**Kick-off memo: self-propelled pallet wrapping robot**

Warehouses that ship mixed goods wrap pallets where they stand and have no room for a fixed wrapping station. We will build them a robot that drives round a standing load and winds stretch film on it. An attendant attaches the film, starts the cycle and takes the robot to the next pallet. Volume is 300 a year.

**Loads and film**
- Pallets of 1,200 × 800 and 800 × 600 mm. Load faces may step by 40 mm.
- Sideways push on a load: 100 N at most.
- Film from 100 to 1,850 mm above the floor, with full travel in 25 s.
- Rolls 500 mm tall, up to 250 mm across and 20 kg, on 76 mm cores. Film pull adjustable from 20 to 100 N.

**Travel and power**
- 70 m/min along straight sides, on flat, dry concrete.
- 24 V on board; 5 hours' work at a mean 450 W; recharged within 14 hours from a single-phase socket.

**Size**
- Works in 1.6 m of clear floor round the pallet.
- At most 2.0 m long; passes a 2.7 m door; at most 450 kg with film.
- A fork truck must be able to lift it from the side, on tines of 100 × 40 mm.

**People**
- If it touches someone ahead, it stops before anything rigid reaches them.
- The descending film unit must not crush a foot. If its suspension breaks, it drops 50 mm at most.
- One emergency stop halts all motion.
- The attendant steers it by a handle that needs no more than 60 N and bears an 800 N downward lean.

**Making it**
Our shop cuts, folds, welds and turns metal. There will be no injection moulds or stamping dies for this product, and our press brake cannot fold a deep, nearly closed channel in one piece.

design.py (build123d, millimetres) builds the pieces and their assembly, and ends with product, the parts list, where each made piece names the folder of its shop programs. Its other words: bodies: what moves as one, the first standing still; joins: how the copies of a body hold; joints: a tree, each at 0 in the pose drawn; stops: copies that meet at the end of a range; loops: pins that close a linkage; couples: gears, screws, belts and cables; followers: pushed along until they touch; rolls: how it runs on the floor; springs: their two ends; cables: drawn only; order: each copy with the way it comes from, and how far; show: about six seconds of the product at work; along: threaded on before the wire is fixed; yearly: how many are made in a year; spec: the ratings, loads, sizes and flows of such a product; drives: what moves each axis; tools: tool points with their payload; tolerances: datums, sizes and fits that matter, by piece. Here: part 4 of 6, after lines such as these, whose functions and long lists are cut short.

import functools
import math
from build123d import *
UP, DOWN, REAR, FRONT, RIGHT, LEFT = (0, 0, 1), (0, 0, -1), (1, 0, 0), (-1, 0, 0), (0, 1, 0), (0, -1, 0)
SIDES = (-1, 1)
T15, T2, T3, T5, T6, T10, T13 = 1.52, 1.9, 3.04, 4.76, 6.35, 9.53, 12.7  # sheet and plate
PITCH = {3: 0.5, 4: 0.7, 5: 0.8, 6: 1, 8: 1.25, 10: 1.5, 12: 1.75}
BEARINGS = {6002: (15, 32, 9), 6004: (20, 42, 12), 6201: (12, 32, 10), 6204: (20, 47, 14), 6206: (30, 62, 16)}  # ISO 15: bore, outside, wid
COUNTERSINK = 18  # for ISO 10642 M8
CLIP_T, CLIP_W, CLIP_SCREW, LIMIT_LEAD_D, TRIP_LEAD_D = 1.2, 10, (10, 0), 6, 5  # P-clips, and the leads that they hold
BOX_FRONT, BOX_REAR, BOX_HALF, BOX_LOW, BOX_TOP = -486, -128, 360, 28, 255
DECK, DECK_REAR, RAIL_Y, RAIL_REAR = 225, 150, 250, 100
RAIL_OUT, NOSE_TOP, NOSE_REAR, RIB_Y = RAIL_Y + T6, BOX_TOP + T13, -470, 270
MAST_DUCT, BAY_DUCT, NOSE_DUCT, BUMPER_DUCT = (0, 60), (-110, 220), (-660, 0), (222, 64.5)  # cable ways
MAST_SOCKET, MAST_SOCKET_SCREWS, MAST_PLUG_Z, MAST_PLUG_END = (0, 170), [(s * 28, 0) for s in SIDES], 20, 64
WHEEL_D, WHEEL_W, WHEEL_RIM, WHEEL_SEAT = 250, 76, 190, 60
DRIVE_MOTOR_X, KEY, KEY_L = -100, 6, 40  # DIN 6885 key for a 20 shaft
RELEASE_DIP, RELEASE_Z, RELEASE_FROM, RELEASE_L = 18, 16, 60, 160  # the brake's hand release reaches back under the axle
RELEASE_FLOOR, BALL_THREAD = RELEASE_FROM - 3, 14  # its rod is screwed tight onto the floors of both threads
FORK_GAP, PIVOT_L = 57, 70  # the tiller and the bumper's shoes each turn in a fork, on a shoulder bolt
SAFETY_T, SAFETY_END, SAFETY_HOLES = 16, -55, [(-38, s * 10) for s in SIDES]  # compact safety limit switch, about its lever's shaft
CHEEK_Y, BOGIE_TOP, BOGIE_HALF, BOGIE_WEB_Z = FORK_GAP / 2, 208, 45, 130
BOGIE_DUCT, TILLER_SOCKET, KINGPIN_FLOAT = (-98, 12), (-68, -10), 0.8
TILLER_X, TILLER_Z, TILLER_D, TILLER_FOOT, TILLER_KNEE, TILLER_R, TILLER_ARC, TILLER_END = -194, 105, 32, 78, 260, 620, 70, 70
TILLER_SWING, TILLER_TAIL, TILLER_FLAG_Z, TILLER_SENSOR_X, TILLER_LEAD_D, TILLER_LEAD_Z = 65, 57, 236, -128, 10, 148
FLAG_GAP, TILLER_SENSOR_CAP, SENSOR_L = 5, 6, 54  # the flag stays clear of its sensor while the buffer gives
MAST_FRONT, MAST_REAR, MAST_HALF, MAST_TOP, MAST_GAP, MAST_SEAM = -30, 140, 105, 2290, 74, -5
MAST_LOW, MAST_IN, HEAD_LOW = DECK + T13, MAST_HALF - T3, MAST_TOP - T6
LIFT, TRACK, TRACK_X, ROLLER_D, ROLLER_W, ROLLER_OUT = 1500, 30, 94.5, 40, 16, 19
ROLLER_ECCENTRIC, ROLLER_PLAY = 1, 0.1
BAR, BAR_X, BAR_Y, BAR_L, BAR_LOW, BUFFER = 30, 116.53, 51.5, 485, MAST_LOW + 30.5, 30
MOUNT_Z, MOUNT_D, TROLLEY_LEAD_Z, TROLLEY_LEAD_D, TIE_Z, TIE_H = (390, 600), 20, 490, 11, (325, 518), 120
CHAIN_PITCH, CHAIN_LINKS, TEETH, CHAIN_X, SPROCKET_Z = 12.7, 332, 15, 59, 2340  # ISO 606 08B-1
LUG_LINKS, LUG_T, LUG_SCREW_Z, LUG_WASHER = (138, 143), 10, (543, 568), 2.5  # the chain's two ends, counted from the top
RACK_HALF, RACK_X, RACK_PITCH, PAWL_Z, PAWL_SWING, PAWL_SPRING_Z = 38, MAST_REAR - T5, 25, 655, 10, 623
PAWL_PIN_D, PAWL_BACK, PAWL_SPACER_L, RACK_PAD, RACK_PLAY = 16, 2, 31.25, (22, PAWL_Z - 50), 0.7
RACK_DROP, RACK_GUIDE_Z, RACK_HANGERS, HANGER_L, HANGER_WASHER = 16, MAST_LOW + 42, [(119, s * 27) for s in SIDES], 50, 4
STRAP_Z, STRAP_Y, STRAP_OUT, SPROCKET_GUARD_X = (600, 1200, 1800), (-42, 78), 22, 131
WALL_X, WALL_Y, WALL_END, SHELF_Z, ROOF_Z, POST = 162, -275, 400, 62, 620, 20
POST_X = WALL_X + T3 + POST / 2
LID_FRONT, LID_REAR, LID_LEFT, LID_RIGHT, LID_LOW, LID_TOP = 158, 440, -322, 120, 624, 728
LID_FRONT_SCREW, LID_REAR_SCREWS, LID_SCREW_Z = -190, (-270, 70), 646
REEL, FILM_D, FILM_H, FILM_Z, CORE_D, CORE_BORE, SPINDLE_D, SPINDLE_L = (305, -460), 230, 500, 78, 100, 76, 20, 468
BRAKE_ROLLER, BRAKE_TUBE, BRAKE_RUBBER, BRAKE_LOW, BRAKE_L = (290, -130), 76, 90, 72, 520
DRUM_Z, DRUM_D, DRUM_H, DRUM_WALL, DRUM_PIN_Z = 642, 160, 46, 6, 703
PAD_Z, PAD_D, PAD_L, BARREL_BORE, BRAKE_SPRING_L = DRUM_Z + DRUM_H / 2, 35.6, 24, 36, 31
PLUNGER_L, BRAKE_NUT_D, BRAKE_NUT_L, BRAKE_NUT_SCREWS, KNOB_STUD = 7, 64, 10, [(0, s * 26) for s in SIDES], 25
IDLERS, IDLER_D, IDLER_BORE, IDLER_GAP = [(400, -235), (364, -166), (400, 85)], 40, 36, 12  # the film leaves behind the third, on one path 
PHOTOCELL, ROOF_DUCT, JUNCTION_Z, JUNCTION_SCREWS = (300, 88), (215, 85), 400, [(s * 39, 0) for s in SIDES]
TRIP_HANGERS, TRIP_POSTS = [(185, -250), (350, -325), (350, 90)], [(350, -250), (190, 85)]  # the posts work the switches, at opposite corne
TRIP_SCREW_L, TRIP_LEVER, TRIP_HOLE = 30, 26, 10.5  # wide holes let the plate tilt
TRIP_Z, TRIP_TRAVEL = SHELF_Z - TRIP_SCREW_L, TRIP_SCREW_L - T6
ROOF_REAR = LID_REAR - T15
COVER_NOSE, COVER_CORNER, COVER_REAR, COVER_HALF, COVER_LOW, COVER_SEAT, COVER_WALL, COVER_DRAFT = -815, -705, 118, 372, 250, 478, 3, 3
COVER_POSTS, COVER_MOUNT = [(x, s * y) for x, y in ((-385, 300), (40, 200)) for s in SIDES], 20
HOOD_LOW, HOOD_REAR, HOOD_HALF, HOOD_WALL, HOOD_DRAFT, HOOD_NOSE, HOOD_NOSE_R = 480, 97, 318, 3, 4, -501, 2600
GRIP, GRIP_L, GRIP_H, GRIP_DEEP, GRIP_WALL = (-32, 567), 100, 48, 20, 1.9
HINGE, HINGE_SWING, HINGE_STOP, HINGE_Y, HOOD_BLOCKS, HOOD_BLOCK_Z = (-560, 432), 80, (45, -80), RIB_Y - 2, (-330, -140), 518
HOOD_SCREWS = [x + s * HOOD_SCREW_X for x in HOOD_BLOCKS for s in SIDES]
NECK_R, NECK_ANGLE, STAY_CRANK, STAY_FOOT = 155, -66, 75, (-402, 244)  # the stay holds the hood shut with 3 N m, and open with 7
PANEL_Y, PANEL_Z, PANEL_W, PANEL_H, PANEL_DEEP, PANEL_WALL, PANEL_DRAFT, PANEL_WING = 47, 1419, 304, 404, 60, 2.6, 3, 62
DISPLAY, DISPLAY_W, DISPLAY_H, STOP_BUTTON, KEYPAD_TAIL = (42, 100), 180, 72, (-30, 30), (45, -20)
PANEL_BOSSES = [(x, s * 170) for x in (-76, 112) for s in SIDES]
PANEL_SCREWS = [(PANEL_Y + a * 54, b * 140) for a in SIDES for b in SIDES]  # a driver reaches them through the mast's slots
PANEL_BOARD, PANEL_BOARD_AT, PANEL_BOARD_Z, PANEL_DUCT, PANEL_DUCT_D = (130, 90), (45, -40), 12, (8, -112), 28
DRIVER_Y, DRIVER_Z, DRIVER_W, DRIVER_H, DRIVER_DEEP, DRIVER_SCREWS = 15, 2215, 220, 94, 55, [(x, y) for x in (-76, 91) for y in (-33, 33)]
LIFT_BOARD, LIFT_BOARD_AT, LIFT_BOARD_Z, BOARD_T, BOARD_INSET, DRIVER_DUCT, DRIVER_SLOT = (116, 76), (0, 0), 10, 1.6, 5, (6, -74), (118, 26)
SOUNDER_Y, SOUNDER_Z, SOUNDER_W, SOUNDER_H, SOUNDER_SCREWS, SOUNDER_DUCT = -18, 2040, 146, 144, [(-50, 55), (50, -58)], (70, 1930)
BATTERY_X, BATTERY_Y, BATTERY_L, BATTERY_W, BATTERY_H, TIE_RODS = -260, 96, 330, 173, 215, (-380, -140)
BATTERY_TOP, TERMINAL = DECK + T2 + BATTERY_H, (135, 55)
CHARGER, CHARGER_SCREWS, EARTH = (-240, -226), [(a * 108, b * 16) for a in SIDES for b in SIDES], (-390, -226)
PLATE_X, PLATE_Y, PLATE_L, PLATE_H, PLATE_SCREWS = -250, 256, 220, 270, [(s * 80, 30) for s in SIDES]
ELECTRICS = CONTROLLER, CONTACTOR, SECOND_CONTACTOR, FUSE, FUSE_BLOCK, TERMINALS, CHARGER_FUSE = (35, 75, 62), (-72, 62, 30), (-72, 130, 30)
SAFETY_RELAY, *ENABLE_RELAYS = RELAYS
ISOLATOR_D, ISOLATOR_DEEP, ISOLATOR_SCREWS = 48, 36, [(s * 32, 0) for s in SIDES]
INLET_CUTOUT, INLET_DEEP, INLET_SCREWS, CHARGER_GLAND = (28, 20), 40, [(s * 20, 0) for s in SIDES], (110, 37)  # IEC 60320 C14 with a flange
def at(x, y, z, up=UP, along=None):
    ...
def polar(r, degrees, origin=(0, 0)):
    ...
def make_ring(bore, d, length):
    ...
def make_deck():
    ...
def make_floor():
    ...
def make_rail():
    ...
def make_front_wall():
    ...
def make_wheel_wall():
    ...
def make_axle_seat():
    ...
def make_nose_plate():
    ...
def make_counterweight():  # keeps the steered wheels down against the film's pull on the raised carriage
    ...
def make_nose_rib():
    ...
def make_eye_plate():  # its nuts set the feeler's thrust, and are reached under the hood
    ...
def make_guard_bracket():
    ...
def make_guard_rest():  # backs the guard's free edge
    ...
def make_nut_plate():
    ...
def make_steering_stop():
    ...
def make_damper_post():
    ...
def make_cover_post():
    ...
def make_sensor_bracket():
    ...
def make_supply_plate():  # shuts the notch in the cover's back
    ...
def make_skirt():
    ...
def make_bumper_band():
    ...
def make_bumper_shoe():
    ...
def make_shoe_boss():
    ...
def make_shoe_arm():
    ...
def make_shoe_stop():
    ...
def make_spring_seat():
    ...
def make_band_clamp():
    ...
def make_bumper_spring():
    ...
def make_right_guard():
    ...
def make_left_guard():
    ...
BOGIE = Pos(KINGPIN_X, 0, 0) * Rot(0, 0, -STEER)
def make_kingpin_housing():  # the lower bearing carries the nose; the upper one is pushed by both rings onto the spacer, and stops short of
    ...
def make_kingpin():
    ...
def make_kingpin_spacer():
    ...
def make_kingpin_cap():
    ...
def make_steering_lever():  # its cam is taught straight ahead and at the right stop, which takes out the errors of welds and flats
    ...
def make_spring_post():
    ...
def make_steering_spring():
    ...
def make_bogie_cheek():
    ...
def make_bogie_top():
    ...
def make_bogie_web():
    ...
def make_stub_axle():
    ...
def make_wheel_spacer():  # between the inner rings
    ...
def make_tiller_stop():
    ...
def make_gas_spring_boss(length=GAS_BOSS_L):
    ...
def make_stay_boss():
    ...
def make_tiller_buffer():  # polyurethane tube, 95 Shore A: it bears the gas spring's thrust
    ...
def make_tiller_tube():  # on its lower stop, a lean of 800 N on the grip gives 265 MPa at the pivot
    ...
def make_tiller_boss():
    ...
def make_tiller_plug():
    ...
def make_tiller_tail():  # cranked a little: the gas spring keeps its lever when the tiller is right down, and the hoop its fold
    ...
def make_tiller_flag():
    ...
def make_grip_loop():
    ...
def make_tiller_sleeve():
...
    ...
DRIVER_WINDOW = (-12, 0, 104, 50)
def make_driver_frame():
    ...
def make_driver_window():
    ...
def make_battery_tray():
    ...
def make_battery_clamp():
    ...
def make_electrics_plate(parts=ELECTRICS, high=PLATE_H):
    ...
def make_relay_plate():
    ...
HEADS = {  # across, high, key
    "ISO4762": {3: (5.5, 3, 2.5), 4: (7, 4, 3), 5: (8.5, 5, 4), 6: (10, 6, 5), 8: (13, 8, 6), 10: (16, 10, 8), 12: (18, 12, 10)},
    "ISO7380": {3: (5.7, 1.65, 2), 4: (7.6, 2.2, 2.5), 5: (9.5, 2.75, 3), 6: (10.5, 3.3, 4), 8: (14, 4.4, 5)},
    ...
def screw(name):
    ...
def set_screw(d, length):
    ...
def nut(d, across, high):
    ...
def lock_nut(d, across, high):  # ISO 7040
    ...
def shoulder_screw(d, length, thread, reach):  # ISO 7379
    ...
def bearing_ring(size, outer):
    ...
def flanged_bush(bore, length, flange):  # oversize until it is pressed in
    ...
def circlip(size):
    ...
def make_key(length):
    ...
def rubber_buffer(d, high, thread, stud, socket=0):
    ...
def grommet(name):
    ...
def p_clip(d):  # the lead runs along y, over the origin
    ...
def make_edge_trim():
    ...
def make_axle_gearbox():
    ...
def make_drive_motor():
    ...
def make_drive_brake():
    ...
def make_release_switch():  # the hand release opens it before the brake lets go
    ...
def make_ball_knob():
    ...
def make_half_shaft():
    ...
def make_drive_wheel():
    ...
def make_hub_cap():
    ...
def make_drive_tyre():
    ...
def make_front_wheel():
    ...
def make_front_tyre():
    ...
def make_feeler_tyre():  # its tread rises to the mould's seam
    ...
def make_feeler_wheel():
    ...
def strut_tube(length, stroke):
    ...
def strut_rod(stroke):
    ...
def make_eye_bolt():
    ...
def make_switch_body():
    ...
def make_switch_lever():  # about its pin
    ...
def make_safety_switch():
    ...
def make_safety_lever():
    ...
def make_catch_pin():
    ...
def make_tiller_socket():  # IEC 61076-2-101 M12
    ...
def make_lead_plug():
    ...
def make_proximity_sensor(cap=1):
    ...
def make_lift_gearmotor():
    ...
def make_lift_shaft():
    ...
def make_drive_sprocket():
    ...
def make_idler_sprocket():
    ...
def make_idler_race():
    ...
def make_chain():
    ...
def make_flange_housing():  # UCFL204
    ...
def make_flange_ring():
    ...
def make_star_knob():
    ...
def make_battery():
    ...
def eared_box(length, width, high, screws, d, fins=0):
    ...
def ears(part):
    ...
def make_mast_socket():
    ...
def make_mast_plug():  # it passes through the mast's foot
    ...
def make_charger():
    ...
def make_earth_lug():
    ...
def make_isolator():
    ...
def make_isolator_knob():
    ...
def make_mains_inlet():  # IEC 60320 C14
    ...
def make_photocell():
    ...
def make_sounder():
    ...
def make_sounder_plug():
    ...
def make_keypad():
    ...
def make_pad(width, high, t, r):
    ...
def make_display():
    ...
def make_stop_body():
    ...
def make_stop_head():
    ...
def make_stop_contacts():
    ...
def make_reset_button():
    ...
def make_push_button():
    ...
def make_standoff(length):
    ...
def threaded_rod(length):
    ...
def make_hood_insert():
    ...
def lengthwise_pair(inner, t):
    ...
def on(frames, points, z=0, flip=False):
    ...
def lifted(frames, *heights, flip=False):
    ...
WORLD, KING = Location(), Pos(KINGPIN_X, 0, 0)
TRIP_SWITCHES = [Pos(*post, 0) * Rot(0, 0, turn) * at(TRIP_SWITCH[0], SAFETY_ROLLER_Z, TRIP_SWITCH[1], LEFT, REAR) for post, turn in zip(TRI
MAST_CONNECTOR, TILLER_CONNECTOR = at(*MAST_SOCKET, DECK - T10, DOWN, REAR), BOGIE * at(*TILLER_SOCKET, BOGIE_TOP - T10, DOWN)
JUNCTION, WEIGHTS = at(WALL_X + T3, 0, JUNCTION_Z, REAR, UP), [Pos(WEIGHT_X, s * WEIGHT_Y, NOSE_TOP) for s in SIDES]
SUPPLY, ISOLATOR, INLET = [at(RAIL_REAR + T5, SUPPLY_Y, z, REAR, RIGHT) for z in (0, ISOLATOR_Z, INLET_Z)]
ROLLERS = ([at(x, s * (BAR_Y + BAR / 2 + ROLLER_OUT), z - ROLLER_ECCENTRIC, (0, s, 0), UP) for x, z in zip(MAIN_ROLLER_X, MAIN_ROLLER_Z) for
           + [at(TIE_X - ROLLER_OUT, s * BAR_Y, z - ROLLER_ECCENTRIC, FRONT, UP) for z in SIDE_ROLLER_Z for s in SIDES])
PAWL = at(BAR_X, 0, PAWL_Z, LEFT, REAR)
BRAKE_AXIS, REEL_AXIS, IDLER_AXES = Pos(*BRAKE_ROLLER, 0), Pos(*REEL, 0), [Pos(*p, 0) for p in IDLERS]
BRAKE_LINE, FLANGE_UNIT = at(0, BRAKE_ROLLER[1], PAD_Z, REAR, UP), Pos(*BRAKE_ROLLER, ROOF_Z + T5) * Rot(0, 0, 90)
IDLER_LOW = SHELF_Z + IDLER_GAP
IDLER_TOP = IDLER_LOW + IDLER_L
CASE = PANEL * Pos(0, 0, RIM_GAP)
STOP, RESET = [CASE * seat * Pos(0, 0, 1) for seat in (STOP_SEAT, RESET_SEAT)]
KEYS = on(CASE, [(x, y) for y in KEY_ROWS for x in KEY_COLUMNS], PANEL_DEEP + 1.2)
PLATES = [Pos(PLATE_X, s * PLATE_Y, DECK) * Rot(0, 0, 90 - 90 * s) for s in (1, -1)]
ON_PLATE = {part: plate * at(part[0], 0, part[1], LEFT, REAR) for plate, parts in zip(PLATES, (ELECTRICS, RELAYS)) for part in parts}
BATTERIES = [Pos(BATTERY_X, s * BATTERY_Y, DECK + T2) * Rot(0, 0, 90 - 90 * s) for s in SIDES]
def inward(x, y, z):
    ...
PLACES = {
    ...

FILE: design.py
    "Side roller screw": on(ROLLERS[4:], [(ROLLER_ECCENTRIC, 0)], (COUNTERSINK - HEADS["ISO10642"][8][0]) / 2 - ROLLER_OUT - BAR, True),
    "Pawl": lifted(PAWL, -T10 / 2), "Pawl pin": lifted(PAWL, -50), "Pawl spacer": lifted(PAWL, 5), "Rack roller": lifted(PAWL, -5 - PAWL_SPACER_L),
    "Pawl spring": [at(TIE_X + T6, 0, PAWL_SPRING_Z, REAR)], "Pawl spring screw": [at(TIE_X + T6, 0, PAWL_SPRING_Z, REAR)],

    "Carriage wall": [WORLD], "Carriage shelf": [Pos(0, 0, SHELF_Z - T6)], "Carriage post": on(WORLD, [(POST_X, s * BAR_Y) for s in SIDES]),
    "Trip plate": [Pos(0, 0, TRIP_Z - T5)], "Trip screw": on(WORLD, TRIP_HANGERS + TRIP_POSTS, TRIP_Z), "Trip nut, thread lock": on(WORLD, TRIP_HANGERS + TRIP_POSTS, TRIP_Z - T5, True),
    "Switch bracket": TRIP_SWITCHES, "Junction box": [JUNCTION], "Junction screw, thread lock": on(JUNCTION, JUNCTION_SCREWS, 3),
    "Carriage spacer": [at(WALL_X, s * BAR_Y, z, FRONT) for z in MOUNT_Z for s in SIDES],
    "Rack pad": [at(WALL_X, *RACK_PAD, FRONT)], "Pad screw": [at(WALL_X + T3, *RACK_PAD, REAR)],
    "Carriage bolt": [at(POST_X + POST / 2, s * BAR_Y, z, REAR) for z in MOUNT_Z for s in SIDES],
    "Lead sleeve": [at(TIE_X, BAR_Y, TROLLEY_LEAD_Z, REAR)], "Carriage roof": [WORLD], "Roof screw, thread lock": on(WORLD, IDLERS + [(POST_X, s * BAR_Y) for s in SIDES], ROOF_Z + T5), "Shelf screw, thread lock": on(WORLD, IDLERS + [BRAKE_ROLLER], SHELF_Z - T6, True),
    "Carriage lid": [WORLD], "Lid screw": [at(LID_FRONT, LID_FRONT_SCREW, LID_SCREW_Z, FRONT)] + [at(LID_REAR, y, LID_SCREW_Z, REAR) for y in LID_REAR_SCREWS],
    "Brake tube": lifted(BRAKE_AXIS, BRAKE_LOW), "Brake rubber": lifted(BRAKE_AXIS, BRAKE_LOW + 5),
    "Roller plug": lifted(BRAKE_AXIS, BRAKE_LOW) + lifted(BRAKE_AXIS, BRAKE_LOW + BRAKE_L, flip=True), "Roller journal": lifted(BRAKE_AXIS, JOURNAL_Z),
    "Roller stub": lifted(BRAKE_AXIS, SHELF_Z), "Brake bearing": lifted(BRAKE_AXIS, BRAKE_LOW - 2),
    "Flange housing": [FLANGE_UNIT], "Flange ring": [FLANGE_UNIT], "Flange grub screw": [FLANGE_UNIT * at(0, 10 + 5, 29, RIGHT)], "Flange bolt": on(WORLD, UNIT_BOLTS, ROOF_Z + T5 + 12), "Flange nut": on(WORLD, UNIT_BOLTS, ROOF_Z, True),
    "Brake drum": lifted(BRAKE_AXIS, DRUM_Z), "Drum pin": [BRAKE_AXIS * at(0, -18, DRUM_PIN_Z, RIGHT)],
    "Brake barrel": lifted(BRAKE_LINE, PAD_X + 5), "Brake pad": lifted(BRAKE_LINE, PAD_X), "Brake spring": lifted(BRAKE_LINE, PAD_X + PAD_L),
    "Brake plunger": lifted(BRAKE_LINE, PLUNGER_X), "Brake nut": lifted(BRAKE_LINE, ROOF_REAR), "Brake knob": lifted(BRAKE_LINE, KNOB_X),
    "Brake screw": on(BRAKE_LINE, BRAKE_NUT_SCREWS, ROOF_REAR + BRAKE_NUT_L),
    "Idler shaft": lifted(IDLER_AXES, SHELF_Z), "Idler tube": lifted(IDLER_AXES, IDLER_LOW + 2), "Idler sleeve": lifted(IDLER_AXES, IDLER_LOW + BEARINGS[6002][2]),
    "Idler spacer": lifted(IDLER_AXES, SHELF_Z, IDLER_TOP), "Idler washer": lifted(IDLER_AXES, IDLER_TOP + IDLER_GAP),
    "Idler cap": [p for axis in IDLER_AXES for p in lifted(axis, IDLER_LOW) + lifted(axis, IDLER_TOP, flip=True)], "Idler bearing": lifted(IDLER_AXES, IDLER_LOW, IDLER_TOP - BEARINGS[6002][2]),
    "Reel spindle": lifted(REEL_AXIS, SHELF_Z), "Spindle screw, thread lock": lifted(REEL_AXIS, SHELF_Z - T6, flip=True) + lifted(REEL_AXIS, SHELF_Z + SPINDLE_L + 2.5),
    "Thrust washer": lifted(REEL_AXIS, SHELF_Z), "Spindle washer": lifted(REEL_AXIS, SHELF_Z + SPINDLE_L), "Drag washer": lifted(REEL_AXIS, HUB_TOP), "Reel spring": lifted(REEL_AXIS, HUB_TOP + 3),
    "Lower hub": lifted(REEL_AXIS, HUB_LOW), "Reel tube": lifted(REEL_AXIS, HUB_LOW + HUB_L), "Upper hub": lifted(REEL_AXIS, HUB_TOP, flip=True),
    "Reel screw": [REEL_AXIS * at(IDLER_D / 2, 0, HUB_LOW + HUB_L + z, REAR) for z in REEL_SCREW_Z], "Film core": lifted(REEL_AXIS, FILM_Z), "Film": lifted(REEL_AXIS, FILM_Z),
    "Photocell": [Pos(*PHOTOCELL, ROOF_Z + T5)], "Photocell screw": on(Pos(*PHOTOCELL, ROOF_Z + T5), PHOTOCELL_SCREWS, 3),

    "Body cover": [WORLD], "Cover mount": on(WORLD, COVER_POSTS, COVER_SEAT - COVER_WALL - COVER_MOUNT),
    "Cover washer": on(WORLD, COVER_POSTS, COVER_SEAT), "Cover screw": on(WORLD, COVER_POSTS, COVER_SEAT + 2),
    "Hood": [WORLD], "Hood grip": [hood_side(*GRIP, s) * Pos(0, 0, -HOOD_WALL - 0.03) * Rot(180, 0, 0) for s in SIDES],
    "Hood block": [Pos(x, s * HINGE_Y, HOOD_BLOCK_Z) * Rot(0, 0, 90 - 90 * s) for x in HOOD_BLOCKS for s in SIDES],
    "Hood arm": [Pos(HINGE[0], 0, HINGE[1]) * p for p in lengthwise_pair(HINGE_Y - T5, T5)],
    "Hood insert": [p for x in HOOD_SCREWS for p in inward(x, HINGE_Y, HOOD_BLOCK_Z)], "Hood screw": [p for x in HOOD_SCREWS for p in inward(x, HINGE_Y - T5, HOOD_BLOCK_Z)],
    "Hinge screw": inward(HINGE[0], RIB_Y, HINGE[1]), "Hinge washer": inward(HINGE[0], RIB_Y, HINGE[1]),
    "Stay boss": [at(STAY_FOOT[0], -RIB_Y, STAY_FOOT[1], RIGHT)], "Hinge stop": [p for x, z in [polar(*HINGE_STOP, HINGE)] for p in inward(x, RIB_Y, z)],

    "Panel case": [CASE], "Panel back": [PANEL], "Panel boss": on(PANEL, PANEL_BOSSES, T6), "Case screw": on(PANEL, PANEL_BOSSES, 0, True), "Panel screw": on(PANEL, PANEL_SCREWS, -T3, True),
    "Panel standoff": on(PANEL, panel_board_holes()), "Panel board": on(PANEL, [PANEL_BOARD_AT], PANEL_BOARD_Z),
    "Board screw": on(PANEL, panel_board_holes(), PANEL_BOARD_Z + BOARD_T) + on(DRIVER, lift_board_holes(), LIFT_BOARD_Z + BOARD_T),
    "Keypad": lifted(CASE, PANEL_DEEP), "Key": KEYS[:4] + KEYS[6:7] + KEYS[8:], "Mode key": KEYS[4:6], "Stop key": KEYS[7:8],
    "Display window": on(CASE, [DISPLAY], PANEL_DEEP), "Display": on(CASE, [DISPLAY], PANEL_DEEP - PANEL_WALL - 0.03),
    "Stop button": [STOP], "Stop button head": [STOP], "Stop button contacts": [STOP], "Stop button seal": lifted(STOP, -1),
    "Button plate": lifted(STOP, -1.03 - PANEL_WALL, flip=True), "Stop button nut": lifted(STOP, -1.03 - PANEL_WALL - T2, flip=True),
    "Reset button": [RESET], "Reset seal": lifted(RESET, -1), "Reset nut": lifted(RESET, -1.01 - PANEL_WALL, flip=True),
    "Driver frame": [DRIVER], "Driver screw": on(DRIVER, DRIVER_SCREWS, T2), "Driver window": on(DRIVER, [DRIVER_WINDOW[:2]], DRIVER_DEEP - T2 - 2.03),
    "Lift standoff": on(DRIVER, lift_board_holes()), "Lift board": on(DRIVER, [LIFT_BOARD_AT], LIFT_BOARD_Z),
    "Sounder": [SOUNDER], "Sounder plug": [SOUNDER], "Sounder screw": on(SOUNDER, SOUNDER_SCREWS, 3),
    "Battery tray": [Pos(BATTERY_X, 0, DECK)], "Battery": BATTERIES, "Battery clamp": [Pos(BATTERY_X, 0, BATTERY_TOP)],
    "Tie rod": on(WORLD, [(x, 0) for x in TIE_RODS], DECK - T10 + 250),
    "Tie rod nut": [at(x, 0, z, up, REAR) for z, up in ((DECK + T2, UP), (BATTERY_TOP + T3, UP), (DECK - T10, DOWN)) for x in TIE_RODS],
    "Charger": [Pos(*CHARGER, DECK)], "Charger screw": on(Pos(*CHARGER, DECK), CHARGER_SCREWS, 3), "Earth lug": [Pos(*EARTH, DECK)], "Earth screw": [Pos(*EARTH, DECK + 1.7)],
    "Electrics plate": PLATES[:1], "Relay plate": PLATES[1:], "Plate screw": on(PLATES, PLATE_SCREWS, T6),
    "Traction controller": [ON_PLATE[CONTROLLER]], "Contactor": [ON_PLATE[CONTACTOR], ON_PLATE[SECOND_CONTACTOR]], "Main fuse": [ON_PLATE[FUSE]], "Terminal strip": [ON_PLATE[TERMINALS]],
    "Fuse block": [ON_PLATE[FUSE_BLOCK]], "Safety relay": [ON_PLATE[SAFETY_RELAY]], "Enable relay": [ON_PLATE[part] for part in ENABLE_RELAYS], "Charger fuse": [ON_PLATE[CHARGER_FUSE]],
    "Mast socket": [MAST_CONNECTOR], "Mast plug": [MAST_CONNECTOR * at(0, 0, MAST_PLUG_Z, RIGHT, REAR)], "Socket screw, thread lock": on(MAST_CONNECTOR, MAST_SOCKET_SCREWS, 3),
    "Supply plate": [SUPPLY], "Isolator": [ISOLATOR], "Isolator knob": [ISOLATOR], "Isolator screw, thread lock": on(ISOLATOR, ISOLATOR_SCREWS, 3),
    "Mains inlet": [INLET], "Inlet screw, thread lock": on(INLET, INLET_SCREWS, 3),
    "Plate grommet": [Pos(*HEAD_DUCT, MAST_TOP)], "Nose grommet": [Pos(*NOSE_DUCT, NOSE_TOP)], "Bogie grommet": on(BOGIE, [BOGIE_DUCT], BOGIE_TOP),
    "Sheet grommet": [at(MAST_REAR, *LIMIT_DUCT, REAR), Pos(*ROOF_DUCT, ROOF_Z + T5)] + [at(BOX_FRONT, s * BUMPER_DUCT[0], BUMPER_DUCT[1], FRONT) for s in SIDES],
    "Deck grommet": [Pos(*BAY_DUCT, DECK)], "Foot grommet": [Pos(*MAST_DUCT, MAST_LOW)], "Panel grommet": on(PANEL, [PANEL_DUCT], T6), "Edge trim": on(DRIVER, [DRIVER_DUCT]),
    "Mast grommet": [at(MAST_FRONT, *SOUNDER_DUCT, FRONT), at(SPROCKET_GUARD_X + T3, HEAD_DUCT[1], MAST_TOP + GUARD_DUCT_Z, REAR)], "Tiller grommet": [BOGIE * at(TILLER_X, TILLER_D / 2, TILLER_LEAD_Z, RIGHT)],
    "Limit lead clip": LIMIT_CLIPS, "Trip lead clip": [TRIP_CLIP], "Clip screw, thread lock": on([*LIMIT_CLIPS, TRIP_CLIP], [CLIP_SCREW], 2 * CLIP_T),
    "Electrics screw, thread lock": [p for part, place in ON_PLATE.items() for p in on(place, ears(part), 3)],
}
for bearing in ("Kingpin bearing", "Wheel bearing", "Roller bearing", "Brake bearing", "Idler bearing"):
    PLACES[bearing + " inner"] = PLACES[bearing + " outer"] = PLACES.pop(bearing)

SCREWS = {  # those without a lock nut go in with medium thread lock, unless they set something or bite into plastic
    "Skirt screw": "ISO7380 M5x8", "Axle bolt": "ISO4017 M10x30", "Wheel screw, thread lock": "ISO4017 M8x20", "Band screw": "ISO4017 M5x16", "Spring screw": "ISO7380 M8x12",
    "Safety switch screw": "ISO4762 M4x12", "Weight bolt, thread lock": "ISO4017 M10x30", "Lug screw, thread lock": "ISO4762 M6x16", "Brake screw": "ISO4762 M5x16",
    "Junction screw, thread lock": "ISO7380 M4x6", "Clip screw, thread lock": "ISO4762 M4x6", "Socket screw, thread lock": "ISO7380 M4x10", "Isolator screw, thread lock": "ISO7380 M4x10", "Inlet screw, thread lock": "ISO7380 M3x8",
    "Guard screw": "ISO4017 M5x10", "Switch screw": "ISO4762 M3x20", "Housing screw": "ISO4762 M8x25", "Kingpin screw, thread lock": "ISO4017 M12x30", "Spring post screw": "ISO4762 M8x20",
    "Pad screw": "ISO7380 M6x16", "Tiller head screw": "ISO7380 M4x12", "Sleeve screw": "ISO7380 M4x10", "Block screw": "ISO7380 M6x12", "Arm bolt": "ISO4762 M8x40", "Feeler screw": f"ISO4762 M6x{FEELER_SCREW_L}", "Reel screw": "ISO7380 M3x8", "Foot bolt": "ISO4017 M10x25", "Rack screw": "ISO7380 M6x16",
    "Head screw": "ISO7380 M6x12", "Gearmotor screw": "ISO4762 M6x16", "Idler bolt": "ISO4017 M12x55", "Tension screw": "ISO4017 M8x50", "Cap screw": "ISO7380 M5x10",
    "Roller screw": "ISO4017 M8x40", "Side roller screw": "ISO10642 M8x40", "Pawl spring screw": "ISO4762 M4x6", "Carriage bolt": "ISO4762 M8x70", "Roof screw, thread lock": "ISO4762 M8x16", "Shelf screw, thread lock": "ISO4762 M8x20",
    "Lid screw": "ISO7380 M5x10", "Flange bolt": "ISO4017 M10x30", "Spindle screw, thread lock": "ISO4017 M10x20", "Photocell screw": "ISO7380 M4x10", "Cover screw": "ISO7380 M6x12",
    "Hood screw": "ISO7380 M5x12", "Hinge stop": "ISO4762 M6x10", "Case screw": "TAPPING 4.8x19", "Panel screw": "ISO7380 M5x10", "Board screw": "ISO7380 M3x6",
    "Driver screw": "ISO7380 M3x6", "Sounder screw": "ISO7380 M3x8", "Earth screw": "ISO4017 M5x10", "Charger screw": "ISO7380 M5x10", "Plate screw": "ISO7380 M6x16", "Electrics screw, thread lock": "ISO7380 M4x10",
}


def placed(name, piece=None):
    piece = screw(SCREWS[name]) if piece is None else piece
    return [place * piece for place in PLACES[name]]


if __name__ == "__main__":
    assembly = Compound(children=[
        *placed("Deck", make_deck()),  # Deck
        *placed("Floor", make_floor()),  # Floor
        *placed("Rail", make_rail()),  # Rail
        *placed("Front wall", make_front_wall()),  # Front wall
        *placed("Wheel wall", make_wheel_wall()),  # Wheel wall
        *placed("Axle seat", make_axle_seat()),  # Axle seat
        *placed("Nose plate", make_nose_plate()),  # Nose plate
        *placed("Nose rib", make_nose_rib()),  # Nose rib
        *placed("Guard bracket", make_guard_bracket()),  # Guard bracket
        *placed("Guard rest", make_guard_rest()),  # Guard rest
        *placed("Shoe arm", make_shoe_arm()),  # Shoe arm
        *placed("Shoe stop", make_shoe_stop()),  # Shoe stop
        *placed("Spring seat", make_spring_seat()),  # Spring seat
        *placed("Counterweight", make_counterweight()),  # Counterweight
        *placed("Weight bolt, thread lock"),  # Weight bolt, thread lock
        *placed("Steering stop", make_steering_stop()),  # Steering stop
        *placed("Damper post", make_damper_post()),  # Damper post
        *placed("Cover post", make_cover_post()),  # Cover post
        *placed("Sensor bracket", make_sensor_bracket()),  # Sensor bracket
        *placed("Eye plate", make_eye_plate()),  # Eye plate
        *placed("Skirt", make_skirt()),  # Skirt
        *placed("Skirt screw"),  # Skirt screw
        *placed("Axle gearbox", make_axle_gearbox()),  # Axle gearbox
        *placed("Drive motor", make_drive_motor()),  # Drive motor
        *placed("Drive brake", make_drive_brake()),  # Drive brake
        *placed("Release switch", make_release_switch()),  # Release switch
        *placed("Release rod", threaded_rod(RELEASE_L)),  # Release rod
        *placed("Release knob", make_ball_knob()),  # Release knob
        *placed("Axle bolt"),  # Axle bolt
        *placed("Half shaft", make_half_shaft()),  # Half shaft
        *placed("Wheel key", make_key(KEY_L)),  # Wheel key
        *placed("Drive wheel", make_drive_wheel()),  # Drive wheel
        *placed("Drive tyre", make_drive_tyre()),  # Drive tyre
        *placed("Wheel washer", make_ring(8.4, 30, 2)),  # Wheel washer
        *placed("Wheel screw, thread lock"),  # Wheel screw, thread lock
        *placed("Hub cap", make_hub_cap()),  # Hub cap
        *placed("Bumper band", make_bumper_band()),  # Bumper band
        *placed("Bumper shoe", make_bumper_shoe()),  # Bumper shoe
        *placed("Band clamp", make_band_clamp()),  # Band clamp
        *placed("Band screw"),  # Band screw
        *placed("Shoe boss", make_shoe_boss()),  # Shoe boss
        *placed("Shoe bush", flanged_bush(12, 12, 20)),  # Shoe bush
        *placed("Pivot bolt", shoulder_screw(12, PIVOT_L, 10, 16)),  # Pivot bolt
        *placed("Pivot nut", lock_nut(10, 16, 8.4)),  # Pivot nut
        *placed("Bumper spring", make_bumper_spring()),  # Bumper spring
        *placed("Spring screw"),  # Spring screw
        *placed("Safety switch", make_safety_switch()),  # Safety switch
        *placed("Safety switch lever", make_safety_lever()),  # Safety switch lever
        *placed("Safety switch screw"),  # Safety switch screw
        *placed("Left guard", make_left_guard()),  # Left guard
        *placed("Right guard", make_right_guard()),  # Right guard
        *placed("Guard screw"),  # Guard screw
        *placed("Switch body", make_switch_body()),  # Switch body
        *placed("Switch lever", make_switch_lever()),  # Switch lever
        *placed("Switch screw"),  # Switch screw
        *placed("Nut plate", make_nut_plate()),  # Nut plate
        *placed("Kingpin housing", make_kingpin_housing()),  # Kingpin housing
        *placed("Housing screw"),  # Housing screw
        *placed("Kingpin spacer", make_kingpin_spacer()),  # Kingpin spacer
        *placed("Kingpin", make_kingpin()),  # Kingpin
        *placed("Kingpin shim", make_ring(30.2, 40, 3)),  # Kingpin shim
        *placed("Steering lever", make_steering_lever()),  # Steering lever
        *placed("Kingpin cap", make_kingpin_cap()),  # Kingpin cap
        *placed("Kingpin screw, thread lock"),  # Kingpin screw, thread lock
        *placed("Spring post", make_spring_post()),  # Spring post
        *placed("Spring post screw"),  # Spring post screw
        *placed("Steering spring", make_steering_spring()),  # Steering spring
        *placed("Eye bolt", make_eye_bolt()),  # Eye bolt
        *placed("Eye nut", nut(8, 13, 6.8)),  # Eye nut
        *placed("Damper tube", strut_tube(285, 100)),  # Damper tube
        *placed("Damper rod", strut_rod(100)),  # Damper rod
        *placed("Gas spring tube", strut_tube(245, 80)),  # Gas spring tube
        *placed("Gas spring rod", strut_rod(80)),  # Gas spring rod
        *placed("Stay tube", strut_tube(245, 80)),  # Stay tube
        *placed("Stay rod", strut_rod(80)),  # Stay rod
        *placed("Strut screw", shoulder_screw(8, 10.2, 6, 11)),  # Strut screw
        *placed("Steering sensor", make_proximity_sensor()),  # Steering sensor
        *placed("Tiller sensor", make_proximity_sensor(TILLER_SENSOR_CAP)),  # Tiller sensor
        *placed("Proximity sensor", make_proximity_sensor()),  # Proximity sensor
        *placed("Sensor nut", nut(12, 18, 6)),  # Sensor nut
        *placed("Bogie cheek", make_bogie_cheek()),  # Bogie cheek
        *placed("Bogie top", make_bogie_top()),  # Bogie top
        *placed("Bogie web", make_bogie_web()),  # Bogie web
        *placed("Stub axle", make_stub_axle()),  # Stub axle
        *placed("Front wheel", make_front_wheel()),  # Front wheel
        *placed("Front tyre", make_front_tyre()),  # Front tyre
        *placed("Wheel spacer", make_wheel_spacer()),  # Wheel spacer
        *placed("Wheel circlip", circlip(6204)),  # Wheel circlip
        *placed("Tiller stop", make_tiller_stop()),  # Tiller stop
        *placed("Gas spring boss", make_gas_spring_boss()),  # Gas spring boss
        *placed("Tiller buffer", make_tiller_buffer()),  # Tiller buffer
        *placed("Catch pin", make_catch_pin()),  # Catch pin
        *placed("Tiller socket", make_tiller_socket()),  # Tiller socket
        *placed("Socket nut", nut(16, 19, 3)),  # Socket nut
        *placed("Lead plug", make_lead_plug()),  # Lead plug
        *placed("Tiller tube", make_tiller_tube()),  # Tiller tube
        *placed("Tiller boss", make_tiller_boss()),  # Tiller boss
        *placed("Tiller bush", flanged_bush(12, 12, 20)),  # Tiller bush
        *placed("Tiller bolt", screw("ISO4017 M12x90")),  # Tiller bolt
        *placed("Tiller nut", lock_nut(12, 18, 10.8)),  # Tiller nut
        *placed("Tiller plug", make_tiller_plug()),  # Tiller plug
        *placed("Tiller tail", make_tiller_tail()),  # Tiller tail
        *placed("Tiller flag", make_tiller_flag()),  # Tiller flag
        *placed("Grip loop", make_grip_loop()),  # Grip loop
        *placed("Tiller sleeve", make_tiller_sleeve()),  # Tiller sleeve
        *placed("Sleeve screw"),  # Sleeve screw
        *placed("Tiller head", make_tiller_head()),  # Tiller head
        *placed("Tiller head screw"),  # Tiller head screw
        *placed("Drive button", make_push_button()),  # Drive button
        *placed("Feeler arm", make_feeler_arm()),  # Feeler arm
        *placed("Arm bolt"),  # Arm bolt
        *placed("Arm block", make_arm_block()),  # Arm block
        *placed("Feeler block", make_feeler_block()),  # Feeler block
        *placed("Block screw"),  # Block screw
        *placed("Feeler screw"),  # Feeler screw
        *placed("Feeler pin", make_feeler_pin()),  # Feeler pin
        *placed("Feeler wheel", make_feeler_wheel()),  # Feeler wheel
        *placed("Feeler tyre", make_feeler_tyre()),  # Feeler tyre
        *placed("Mast", make_mast()),  # Mast
        *placed("Mast side", make_mast_side()),  # Mast side
        *placed("Mast foot", make_mast_foot()),  # Mast foot
        *placed("Foot bolt"),  # Foot bolt
        *placed("Track", make_track()),  # Track
        *placed("Cable strap", make_cable_strap()),  # Cable strap
        *placed("Partition", make_partition()),  # Partition
        *placed("Rack block", make_rack_block()),  # Rack block
        *placed("Catch rack", make_catch_rack()),  # Catch rack
        *placed("Rack screw"),  # Rack screw
        *placed("Rack guide screw", shoulder_screw(8, 8.2, 6, 11)),  # Rack guide screw
        *placed("Rack washer", make_ring(8.4, 18, 3)),  # Rack washer
        *placed("Rack hanger", make_rack_hanger()),  # Rack hanger

        *placed("Rack buffer", make_ring(8.5, 20, HANGER_L - T6 - HANGER_WASHER)),  # Rack buffer
        *placed("Hanger washer", make_ring(8.4, 21, HANGER_WASHER)),  # Hanger washer
        *placed("Hanger screw, thread lock", shoulder_screw(8, HANGER_L, 6, 11)),  # Hanger screw, thread lock
        *placed("Lift buffer", rubber_buffer(BUFFER, BUFFER, 8, 12)),  # Lift buffer
        *placed("Stud nut", nut(8, 13, 4)),  # Stud nut
        *placed("Head plate", make_head_plate()),  # Head plate
        *placed("Head cheek", make_head_cheek()),  # Head cheek
        *placed("Head screw"),  # Head screw
        *placed("Motor plate", make_motor_plate()),  # Motor plate
        *placed("Lift gearmotor", make_lift_gearmotor()),  # Lift gearmotor
        *placed("Gearmotor screw"),  # Gearmotor screw
        *placed("Lift shaft", make_lift_shaft()),  # Lift shaft
        *placed("Sprocket key", make_key(22)),  # Sprocket key
        *placed("Drive sprocket", make_drive_sprocket()),  # Drive sprocket
        *placed("Sprocket screw", set_screw(6, 12)),  # Sprocket screw
        *placed("Chain", make_chain()),  # Chain
        *placed("Idler yoke", make_idler_yoke()),  # Idler yoke
        *placed("Idler sprocket", make_idler_sprocket()),  # Idler sprocket
        *placed("Idler race", make_idler_race()),  # Idler race
        *placed("Idler bolt"),  # Idler bolt
        *placed("Idler nut", nut(12, 18, 10.8)),  # Idler nut
        *placed("Tension screw"),  # Tension screw
        *placed("Yoke guide", make_yoke_guide()),  # Yoke guide
        *placed("Tension nut", lock_nut(8, 13, 6.8)),  # Tension nut
        *placed("Sprocket guard", make_sprocket_guard()),  # Sprocket guard
        *placed("Cap post", make_cap_post()),  # Cap post
        *placed("Mast cap", make_mast_cap()),  # Mast cap
        *placed("Cap screw"),  # Cap screw
        *placed("Trolley bar", make_trolley_bar()),  # Trolley bar
        *placed("Trolley tie", make_trolley_tie()),  # Trolley tie
        *placed("Chain lug", make_chain_lug()),  # Chain lug
        *placed("Lug washer", make_ring(6.5, 13.5, LUG_WASHER)),  # Lug washer
        *placed("Lug screw, thread lock"),  # Lug screw, thread lock
        *placed("Roller", make_roller()),  # Roller
        *placed("Roller pin", make_roller_pin()),  # Roller pin
        *placed("Roller circlip", circlip(6201)),  # Roller circlip
        *placed("Side roller screw"),  # Side roller screw
        *placed("Roller screw"),  # Roller screw
        *placed("Pawl", make_pawl()),  # Pawl
        *placed("Pawl pin", make_ring(0, PAWL_PIN_D, 100)),  # Pawl pin
        *placed("Pawl spacer", make_ring(PAWL_PIN_D + 0.3, 22, PAWL_SPACER_L)),  # Pawl spacer
        *placed("Rack roller", make_rack_roller()),  # Rack roller
        *placed("Pawl spring", make_pawl_spring()),  # Pawl spring
        *placed("Pawl spring screw"),  # Pawl spring screw
        *placed("Carriage wall", make_carriage_wall()),  # Carriage wall
        *placed("Carriage shelf", make_carriage_shelf()),  # Carriage shelf
        *placed("Trip plate", make_trip_plate()),  # Trip plate
        *placed("Trip screw", shoulder_screw(8, TRIP_SCREW_L, 6, 11)),  # Trip screw
        *placed("Trip nut, thread lock", nut(6, 10, 5.2)),  # Trip nut, thread lock
        *placed("Switch bracket", make_switch_bracket()),  # Switch bracket
        *placed("Junction box", eared_box(64, 58, 36, JUNCTION_SCREWS, 4)),  # Junction box
        *placed("Junction screw, thread lock"),  # Junction screw, thread lock
        *placed("Carriage post", make_carriage_post()),  # Carriage post
        *placed("Carriage spacer", make_carriage_spacer()),  # Carriage spacer
        *placed("Rack pad", make_rack_pad()),  # Rack pad
        *placed("Pad screw"),  # Pad screw
        *placed("Carriage bolt"),  # Carriage bolt
        *placed("Lead sleeve", make_ring(8.6, TROLLEY_LEAD_D + 0.2, 85)),  # Lead sleeve
        *placed("Carriage roof", make_carriage_roof()),  # Carriage roof
        *placed("Roof screw, thread lock"),  # Roof screw, thread lock
        *placed("Shelf screw, thread lock"),  # Shelf screw, thread lock
        *placed("Carriage lid", make_carriage_lid()),  # Carriage lid
        *placed("Lid screw"),  # Lid screw
        *placed("Brake tube", make_brake_tube()),  # Brake tube
        *placed("Brake rubber", make_brake_rubber()),  # Brake rubber
        *placed("Roller plug", make_roller_plug()),  # Roller plug
        *placed("Roller journal", make_roller_journal()),  # Roller journal
        *placed("Roller stub", make_roller_stub()),  # Roller stub
        *placed("Flange housing", make_flange_housing()),  # Flange housing
        *placed("Flange ring", make_flange_ring()),  # Flange ring
        *placed("Flange grub screw", set_screw(6, 5)),  # Flange grub screw
        *placed("Flange bolt"),  # Flange bolt
        *placed("Flange nut", lock_nut(10, 16, 8.4)),  # Flange nut
        *placed("Brake drum", make_brake_drum()),  # Brake drum
        *placed("Drum pin", make_ring(3.6, 6, 36)),  # Drum pin
        *placed("Brake barrel", make_brake_barrel()),  # Brake barrel
        *placed("Brake pad", make_brake_pad()),  # Brake pad
        *placed("Brake spring", make_brake_spring()),  # Brake spring
        *placed("Brake plunger", make_brake_plunger()),  # Brake plunger
        *placed("Brake nut", make_brake_nut()),  # Brake nut
        *placed("Brake screw"),  # Brake screw
        *placed("Brake knob", make_star_knob()),  # Brake knob
        *placed("Idler shaft", make_idler_shaft()),  # Idler shaft
        *placed("Idler tube", make_idler_tube()),  # Idler tube
        *placed("Idler sleeve", make_idler_sleeve()),  # Idler sleeve
        *placed("Idler spacer", make_ring(15.2, 20, IDLER_GAP)),  # Idler spacer
        *placed("Idler washer", make_ring(15.2, 20, 2)),  # Idler washer
        *placed("Idler cap", make_idler_cap()),  # Idler cap
        *placed("Reel spindle", make_reel_spindle()),  # Reel spindle
        *placed("Spindle screw, thread lock"),  # Spindle screw, thread lock
        *placed("Thrust washer", make_ring(21, 60, 4)),  # Thrust washer
        *placed("Spindle washer", make_ring(10.5, 30, 2.5)),  # Spindle washer
        *placed("Drag washer", make_ring(21, 37, 3)),  # Drag washer
        *placed("Reel spring", make_reel_spring()),  # Reel spring
        *placed("Lower hub", make_lower_hub()),  # Lower hub
        *placed("Reel tube", make_reel_tube()),  # Reel tube
        *placed("Upper hub", make_upper_hub()),  # Upper hub
        *placed("Reel screw"),  # Reel screw
        *placed("Film core", make_ring(CORE_BORE, CORE_D, FILM_H + 2)),  # Film core
        *placed("Film", make_ring(CORE_D, FILM_D, FILM_H)),  # Film
        *placed("Photocell", make_photocell()),  # Photocell
        *placed("Photocell screw"),  # Photocell screw
        *placed("Body cover", make_body_cover()),  # Body cover
        *placed("Cover mount", rubber_buffer(COVER_MOUNT, COVER_MOUNT, 6, 18, 9)),  # Cover mount
        *placed("Cover washer", make_ring(6.2, 16, 2)),  # Cover washer
        *placed("Cover screw"),  # Cover screw
        *placed("Hood", make_hood()),  # Hood
        *placed("Hood grip", make_hood_grip()),  # Hood grip
        *placed("Hood block", make_hood_block()),  # Hood block
        *placed("Hood arm", make_hood_arm()),  # Hood arm
        *placed("Hood insert", make_hood_insert()),  # Hood insert
        *placed("Hood screw"),  # Hood screw
        *placed("Hinge screw", shoulder_screw(8, 8.2, 6, 11)),  # Hinge screw
        *placed("Hinge washer", make_ring(8.4, 18, 2)),  # Hinge washer
        *placed("Stay boss", make_stay_boss()),  # Stay boss
        *placed("Hinge stop"),  # Hinge stop
        *placed("Panel case", make_panel_case()),  # Panel case
        *placed("Panel back", make_panel_back()),  # Panel back
        *placed("Panel boss", make_panel_boss()),  # Panel boss
        *placed("Case screw"),  # Case screw
        *placed("Panel screw"),  # Panel screw
        *placed("Panel standoff", make_ring(3, 4.2, PANEL_BOARD_Z)),  # Panel standoff
        *placed("Panel board", make_panel_board()),  # Panel board
        *placed("Board screw"),  # Board screw
        *placed("Keypad", make_keypad()),  # Keypad
        *placed("Key", make_pad(54, 35, 2, 4)),  # Key
        *placed("Mode key", make_pad(54, 35, 2, 4)),  # Mode key
        *placed("Stop key", make_pad(54, 35, 2, 4)),  # Stop key
        *placed("Display window", make_pad(DISPLAY_W, DISPLAY_H, 1.2, 2)),  # Display window
        *placed("Display", make_display()),  # Display
        *placed("Stop button", make_stop_body()),  # Stop button
        *placed("Stop button head", make_stop_head()),  # Stop button head
        *placed("Stop button contacts", make_stop_contacts()),  # Stop button contacts
        *placed("Stop button seal", make_ring(22, 34, 1)),  # Stop button seal
        *placed("Button plate", make_button_plate()),  # Button plate
        *placed("Stop button nut", make_ring(22, 29, 6)),  # Stop button nut
        *placed("Reset button", make_reset_button()),  # Reset button
        *placed("Reset seal", make_ring(22, 30, 1)),  # Reset seal
        *placed("Reset nut", make_ring(22, 29, 6)),  # Reset nut
        *placed("Driver frame", make_driver_frame()),  # Driver frame
        *placed("Driver screw"),  # Driver screw
        *placed("Driver window", make_driver_window()),  # Driver window
        *placed("Lift standoff", make_standoff(LIFT_BOARD_Z)),  # Lift standoff
        *placed("Lift board", make_lift_board()),  # Lift board
        *placed("Sounder", make_sounder()),  # Sounder
        *placed("Sounder plug", make_sounder_plug()),  # Sounder plug
        *placed("Sounder screw"),  # Sounder screw
        *placed("Battery tray", make_battery_tray()),  # Battery tray
        *placed("Battery", make_battery()),  # Battery
        *placed("Battery clamp", make_battery_clamp()),  # Battery clamp
        *placed("Tie rod", threaded_rod(260)),  # Tie rod
        *placed("Tie rod nut", nut(8, 13, 6.8)),  # Tie rod nut
        *placed("Charger", make_charger()),  # Charger
        *placed("Charger screw"),  # Charger screw
        *placed("Earth lug", make_earth_lug()),  # Earth lug
        *placed("Earth screw"),  # Earth screw
        *placed("Electrics plate", make_electrics_plate()),  # Electrics plate
        *placed("Relay plate", make_relay_plate()),  # Relay plate
        *placed("Plate screw"),  # Plate screw
        *placed("Traction controller", eared_box(108, 72, 42, ears(CONTROLLER), 4, 8)),  # Traction controller
        *placed("Contactor", eared_box(44, 60, 50, ears(CONTACTOR), 4)),  # Contactor
        *placed("Main fuse", eared_box(64, 26, 28, ears(FUSE), 4)),  # Main fuse
        *placed("Terminal strip", eared_box(80, 44, 40, ears(TERMINALS), 4, 14)),  # Terminal strip
        *placed("Fuse block", eared_box(60, 26, 28, ears(FUSE_BLOCK), 4, 1)),  # Fuse block
        *placed("Charger fuse", eared_box(36, 26, 28, ears(CHARGER_FUSE), 4)),  # Charger fuse
        *placed("Safety relay", eared_box(90, 70, 60, ears(SAFETY_RELAY), 4)),  # Safety relay
        *placed("Enable relay", eared_box(36, 40, 50, ears(ENABLE_RELAYS[0]), 4)),  # Enable relay
        *placed("Mast socket", make_mast_socket()),  # Mast socket
        *placed("Mast plug", make_mast_plug()),  # Mast plug
        *placed("Socket screw, thread lock"),  # Socket screw, thread lock
        *placed("Isolator", make_isolator()),  # Isolator
        *placed("Isolator knob", make_isolator_knob()),  # Isolator knob
        *placed("Isolator screw, thread lock"),  # Isolator screw, thread lock
        *placed("Supply plate", make_supply_plate()),  # Supply plate
        *placed("Mains inlet", make_mains_inlet()),  # Mains inlet
        *placed("Inlet screw, thread lock"),  # Inlet screw, thread lock
        *placed("Plate grommet", grommet("Plate grommet")),  # Plate grommet
        *placed("Sheet grommet", grommet("Sheet grommet")),  # Sheet grommet
        *placed("Deck grommet", grommet("Deck grommet")),  # Deck grommet
        *placed("Foot grommet", grommet("Foot grommet")),  # Foot grommet
        *placed("Panel grommet", grommet("Panel grommet")),  # Panel grommet
        *placed("Edge trim", make_edge_trim()),  # Edge trim
        *placed("Mast grommet", grommet("Mast grommet")),  # Mast grommet
        *placed("Nose grommet", grommet("Nose grommet")),  # Nose grommet
        *placed("Bogie grommet", grommet("Bogie grommet")),  # Bogie grommet
        *placed("Tiller grommet", grommet("Tiller grommet")),  # Tiller grommet
        *placed("Limit lead clip", p_clip(LIMIT_LEAD_D)),  # Limit lead clip
        *placed("Trip lead clip", p_clip(TRIP_LEAD_D)),  # Trip lead clip
        *placed("Clip screw, thread lock"),  # Clip screw, thread lock
        *placed("Electrics screw, thread lock"),  # Electrics screw, thread lock
        *placed("Kingpin bearing inner", bearing_ring(6206, False)),  # Kingpin bearing inner
        *placed("Kingpin bearing outer", bearing_ring(6206, True)),  # Kingpin bearing outer
        *placed("Wheel bearing inner", bearing_ring(6204, False)),  # Wheel bearing inner
        *placed("Wheel bearing outer", bearing_ring(6204, True)),  # Wheel bearing outer
        *placed("Roller bearing inner", bearing_ring(6201, False)),  # Roller bearing inner
        *placed("Roller bearing outer", bearing_ring(6201, True)),  # Roller bearing outer
        *placed("Brake bearing inner", bearing_ring(6004, False)),  # Brake bearing inner
        *placed("Brake bearing outer", bearing_ring(6004, True)),  # Brake bearing outer
        *placed("Idler bearing inner", bearing_ring(6002, False)),  # Idler bearing inner
        *placed("Idler bearing outer", bearing_ring(6002, True)),  # Idler bearing outer
    ])


# ---- The product

STEEL, GREY, BLUE, ZINC = "mild steel S235", "#3b444e paint", "#0b50b0 paint", "zinc steel"
MADE = {
    (STEEL, GREY): ["Deck", "Floor", "Rail", "Front wall", "Wheel wall", "Axle seat", "Nose plate", "Nose rib", "Guard bracket", "Guard rest", "Shoe arm", "Shoe stop", "Spring seat", "Steering stop", "Damper post", "Eye plate",
                    "Cover post", "Sensor bracket", "Skirt", "Left guard", "Right guard", "Bumper shoe", "Shoe boss", "Band clamp", "Bogie cheek", "Bogie web", "Tiller stop", "Gas spring boss", "Stay boss", "Hood arm",
                    "Tiller boss", "Tiller plug", "Tiller tail", "Tiller flag", "Grip loop", "Tiller sleeve", "Feeler arm", "Arm block", "Feeler block", "Mast", "Mast side", "Mast foot", "Track", "Cable strap", "Rack block",
                    "Head plate", "Head cheek", "Motor plate", "Sprocket guard", "Cap post", "Battery tray", "Battery clamp", "Counterweight", "Partition", "Yoke guide", "Supply plate"],
    (STEEL, BLUE): ["Carriage wall", "Carriage post", "Carriage spacer", "Carriage roof", "Carriage lid", "Brake barrel", "Switch bracket"],
    (STEEL, ZINC): ["Kingpin housing", "Kingpin spacer", "Kingpin cap", "Wheel spacer", "Steering lever", "Idler yoke", "Trolley bar", "Trolley tie", "Chain lug", "Brake tube", "Roller plug", "Roller journal", "Nut plate",
                    "Rack hanger", "Brake nut"],
    ("structural steel S355", GREY): ["Kingpin", "Stub axle", "Bogie top", "Tiller tube", "Catch rack"],
    ("structural steel S355", BLUE): ["Carriage shelf"],
    ("free-cutting steel 11SMnPb30", ZINC): ["Spring post", "Roller pin", "Roller stub", "Brake plunger"],
    ("steel C45", ZINC): ["Feeler pin", "Reel spindle"],
    ("hardened shaft steel", "polished steel"): ["Idler shaft"],
    ("wear steel 450 HB", "blackened steel"): ["Pawl"],
    ("cast iron", "blackened steel"): ["Brake drum"],
    ("spring steel", "steel"): ["Bumper spring", "Steering spring", "Pawl spring", "Brake spring", "Reel spring"],
    ("aluminium 5052-H32", "aluminium"): ["Driver frame", "Electrics plate", "Relay plate", "Panel back", "Button plate"],
    ("aluminium 5052-H32", GREY): ["Trip plate"],
    ("aluminium 6063-T6", "aluminium"): ["Idler tube", "Idler cap", "Idler sleeve", "Reel tube"],
    ("acetal (POM)", "white plastic"): ["Roller", "Rack roller", "Rack pad", "Lower hub", "Upper hub"],
    ("acetal (POM)", "#3b444e plastic"): ["Tiller head"],
    ("phenolic laminate", "brown plastic"): ["Brake pad"],
    ("PP", "#202022 plastic"): ["Bumper band"],
    ("rubber NR", "black rubber"): ["Brake rubber"],
    ("TPU", "black rubber"): ["Tiller buffer"],
    ("ABS", "#0b58c0 plastic"): ["Body cover"],
    ("ABS", "#cbcbcb plastic"): ["Hood", "Hood grip", "Hood block", "Mast cap"],
    ("ABS", "#4a5058 plastic"): ["Panel case", "Panel boss"],
    ("acrylic", "clear"): ["Driver window"],
    ("FR4", "green plastic"): ["Panel board", "Lift board"],
}


def thread(male, d, start, end, pitch=None):
    return {"male": male, "d": d, "pitch": pitch or PITCH[d], "from": start, "to": end}


def bought(name, material, finish, grams, *threads, **more):
    return {"bought": name, "material": material, "finish": finish, "grams": grams, **({"threads": list(threads)} if threads else {}), **more}


AXLE_UNIT = "differential drive axle: brushed motor 24 V 400 W 2750 rpm with Hall encoder, gearbox 27:1, 35 N m, spring brake 8 N m, on in 23 ms, with hand release and its monitoring switch, 2 NC"
LIFT_UNIT = "worm gear motor 24 V 200 W, gearbox 100:1, self-locking, 25 N m, 25 rpm"
DRIVE_WHEEL, FRONT_WHEEL = "drive wheel 250 x 76, block tread, bore 20 with keyway, 300 kg", "wheel 200 x 50, rubber on aluminium, for two 6204, 200 kg"
FEELER_WHEEL, KEYPAD = "foam-filled wheel 310 x 76, for two 6204", "membrane keypad, 12 keys, with display window"
SWITCH, E_STOP = "roller-lever microswitch, size V3, changeover 5 A 250 V", "emergency stop mushroom button 22 mm with yellow collar, latching, 2 NC"
GAS_UNIT, STAY_UNIT = [f"gas spring {force} N, rod 8, tube 18, stroke 80, eyes 245 apart{more}" for force, more in ((550, ", extension damped to 0.1 m/s in any position"), (100, ""))]
DAMPER_UNIT, SAFETY_SWITCH = "adjustable oil damper with eyes 8/18, stroke 100, length 285", "roller-lever safety limit switch, 2 NC with positive opening, IP67, 24 V 2 A"
MAST_UNIT, SOCKET_UNIT = "keyed circular connector, 24 poles, 15 A: socket on a bracket, and plug", "bulkhead connector M12 A, 4 pins, for walls to 10, with nut"
RESET_UNIT = "push button 22 mm, black, momentary, 1 NO, 24 V 1 A, with nut"
FLANGE, IDLER_UNIT = "two-bolt flange ball bearing UCFL204 for a 20 shaft", f"idler sprocket 08B-1, {TEETH} teeth, on a ball bearing, bore 12"
FILM, SOUNDER_UNIT, ISOLATOR_UNIT = "stretch film roll 500 x 230 on a 76 core", "warning sounder 24 V 3 W with plug", "rotary battery isolator switch 24 V 100 A, panel mounting"
STANDARD = {
    **SCREWS, "Sprocket screw": "ISO4026 M6x12", "Flange grub screw": "ISO4026 M6x5",
    "Eye nut": "ISO4032 M8", "Tie rod nut": "ISO4032 M8", "Stud nut": "ISO4035 M8", "Idler nut": "ISO4032 M12", "Sensor nut": "ISO4035 M12x1",
    "Tension nut": "ISO7040 M8", "Flange nut": "ISO7040 M10", "Tiller nut": "ISO7040 M12", "Pivot nut": "ISO7040 M10", "Trip nut, thread lock": "ISO4032 M6",
    "Drag washer": "ISO7089 M20", "Tie rod": "ROD M8x260", "Release rod": f"ROD M8x{RELEASE_L}", "Hood insert": "INSERT M5x10", "Panel standoff": "STANDOFF M3x12",
    **{f"{name} bearing {ring}": f"BEARING {size}" for name, size in (("Wheel", 6204), ("Roller", 6201), ("Brake", 6004), ("Idler", 6002)) for ring in ("inner", "outer")},
}
BOUGHT = {
    "Axle gearbox": bought(AXLE_UNIT, "aluminium A380", "aluminium", 6500), "Drive motor": bought(AXLE_UNIT, "steel", "black paint", 5200),
    "Drive brake": bought(AXLE_UNIT, "steel", ZINC, 1400, thread(False, 8, [RELEASE_FROM + 15, 0, RELEASE_Z], [RELEASE_FLOOR, 0, RELEASE_Z])),
    "Release switch": bought(AXLE_UNIT, "PBT", "black plastic", 15),
    "Release knob": bought("ball knob 25 mm, M8, black", "bakelite", "black plastic", 10, thread(False, 8, [0, 0, 0], [0, 0, BALL_THREAD])),
    "Half shaft": bought(AXLE_UNIT, "steel C45", "steel", 600, thread(False, 8, [0, 0, WHEEL_SEAT - 0.5], [0, 0, WHEEL_SEAT - 22.5])),
    "Wheel key": bought("parallel key DIN 6885 A 6 x 6 x 40", "steel C45", "steel", 11), "Sprocket key": bought("parallel key DIN 6885 A 6 x 6 x 22", "steel C45", "steel", 6),
    "Drive wheel": bought(DRIVE_WHEEL, "aluminium A380", "#85878a paint", 2000), "Drive tyre": bought(DRIVE_WHEEL, "rubber", "black rubber", 1700),
    "Hub cap": bought("snap-in hub cap 40", "PP", "#96989b plastic", 8), "Wheel washer": bought("large washer 8.4 x 30 x 2", "steel", ZINC, 10),
    "Front wheel": bought(FRONT_WHEEL, "aluminium A380", "#85878a paint", 900), "Front tyre": bought(FRONT_WHEEL, "rubber", "#2c2d30 rubber", 700),
    "Feeler wheel": bought(FEELER_WHEEL, "PP", "#0b58c0 plastic", 400), "Feeler tyre": bought(FEELER_WHEEL, "rubber", "#2c2d30 rubber", 1400),
    "Wheel circlip": bought("shaft circlip DIN 471 20 x 1.2", "spring steel", "blackened steel", 1.3, flexible=True),
    "Roller circlip": bought("shaft circlip DIN 471 12 x 1", "spring steel", "blackened steel", 0.6, flexible=True),
    "Tiller bolt": bought("hexagon bolt with shank ISO 4014 M12 x 90, 8.8", "steel", ZINC, 95, thread(True, 12, [0, 0, -60], [0, 0, -90])),
    "Pivot bolt": bought(f"shoulder screw 12 x {PIVOT_L}, M10, ISO 7379, 12.9, zinc flake", "alloy steel", ZINC, 85, thread(True, 10, [0, 0, 0], [0, 0, -16])),
    "Catch pin": bought(f"detent pin 8 x {PIVOT_L} with ring, stainless", "stainless steel 304", "stainless steel", 36),
    **{name: bought("flanged plain bush 12 x 14 x 12, flange 20, plastic", "PA6", "dark grey plastic", 1) for name in ("Shoe bush", "Tiller bush")},
    "Safety switch": bought(SAFETY_SWITCH, "zinc", "black paint", 130, *[thread(False, 4, [x, y, 0], [x, y, 10]) for x, y in SAFETY_HOLES]),
    "Safety switch lever": bought(SAFETY_SWITCH, "stainless steel 304", "stainless steel", 16),
    "Switch body": bought(SWITCH, "pbt", "black plastic", 6.1), "Switch lever": bought(SWITCH, "stainless steel 304", "stainless steel", 0.8),
    "Kingpin bearing inner": bought("ball bearing 6206-2RS, 30 x 62 x 16", "bearing steel 100Cr6", "steel", 70), "Kingpin bearing outer": bought("ball bearing 6206-2RS, 30 x 62 x 16", "bearing steel 100Cr6", "steel", 130),
    "Kingpin shim": bought("support ring 30 x 40 x 3", "steel", "steel", 13), "Spindle washer": bought("large washer ISO 7093 M10", "steel", ZINC, 12),
    "Eye bolt": bought("eye bolt M8 x 60, welded eye 20", "steel", ZINC, 54, thread(True, 8, [0, 0, -20], [0, 0, -60])),
    "Damper tube": bought(DAMPER_UNIT, "steel", "black paint", 130), "Damper rod": bought(DAMPER_UNIT, "steel", "chrome", 75),
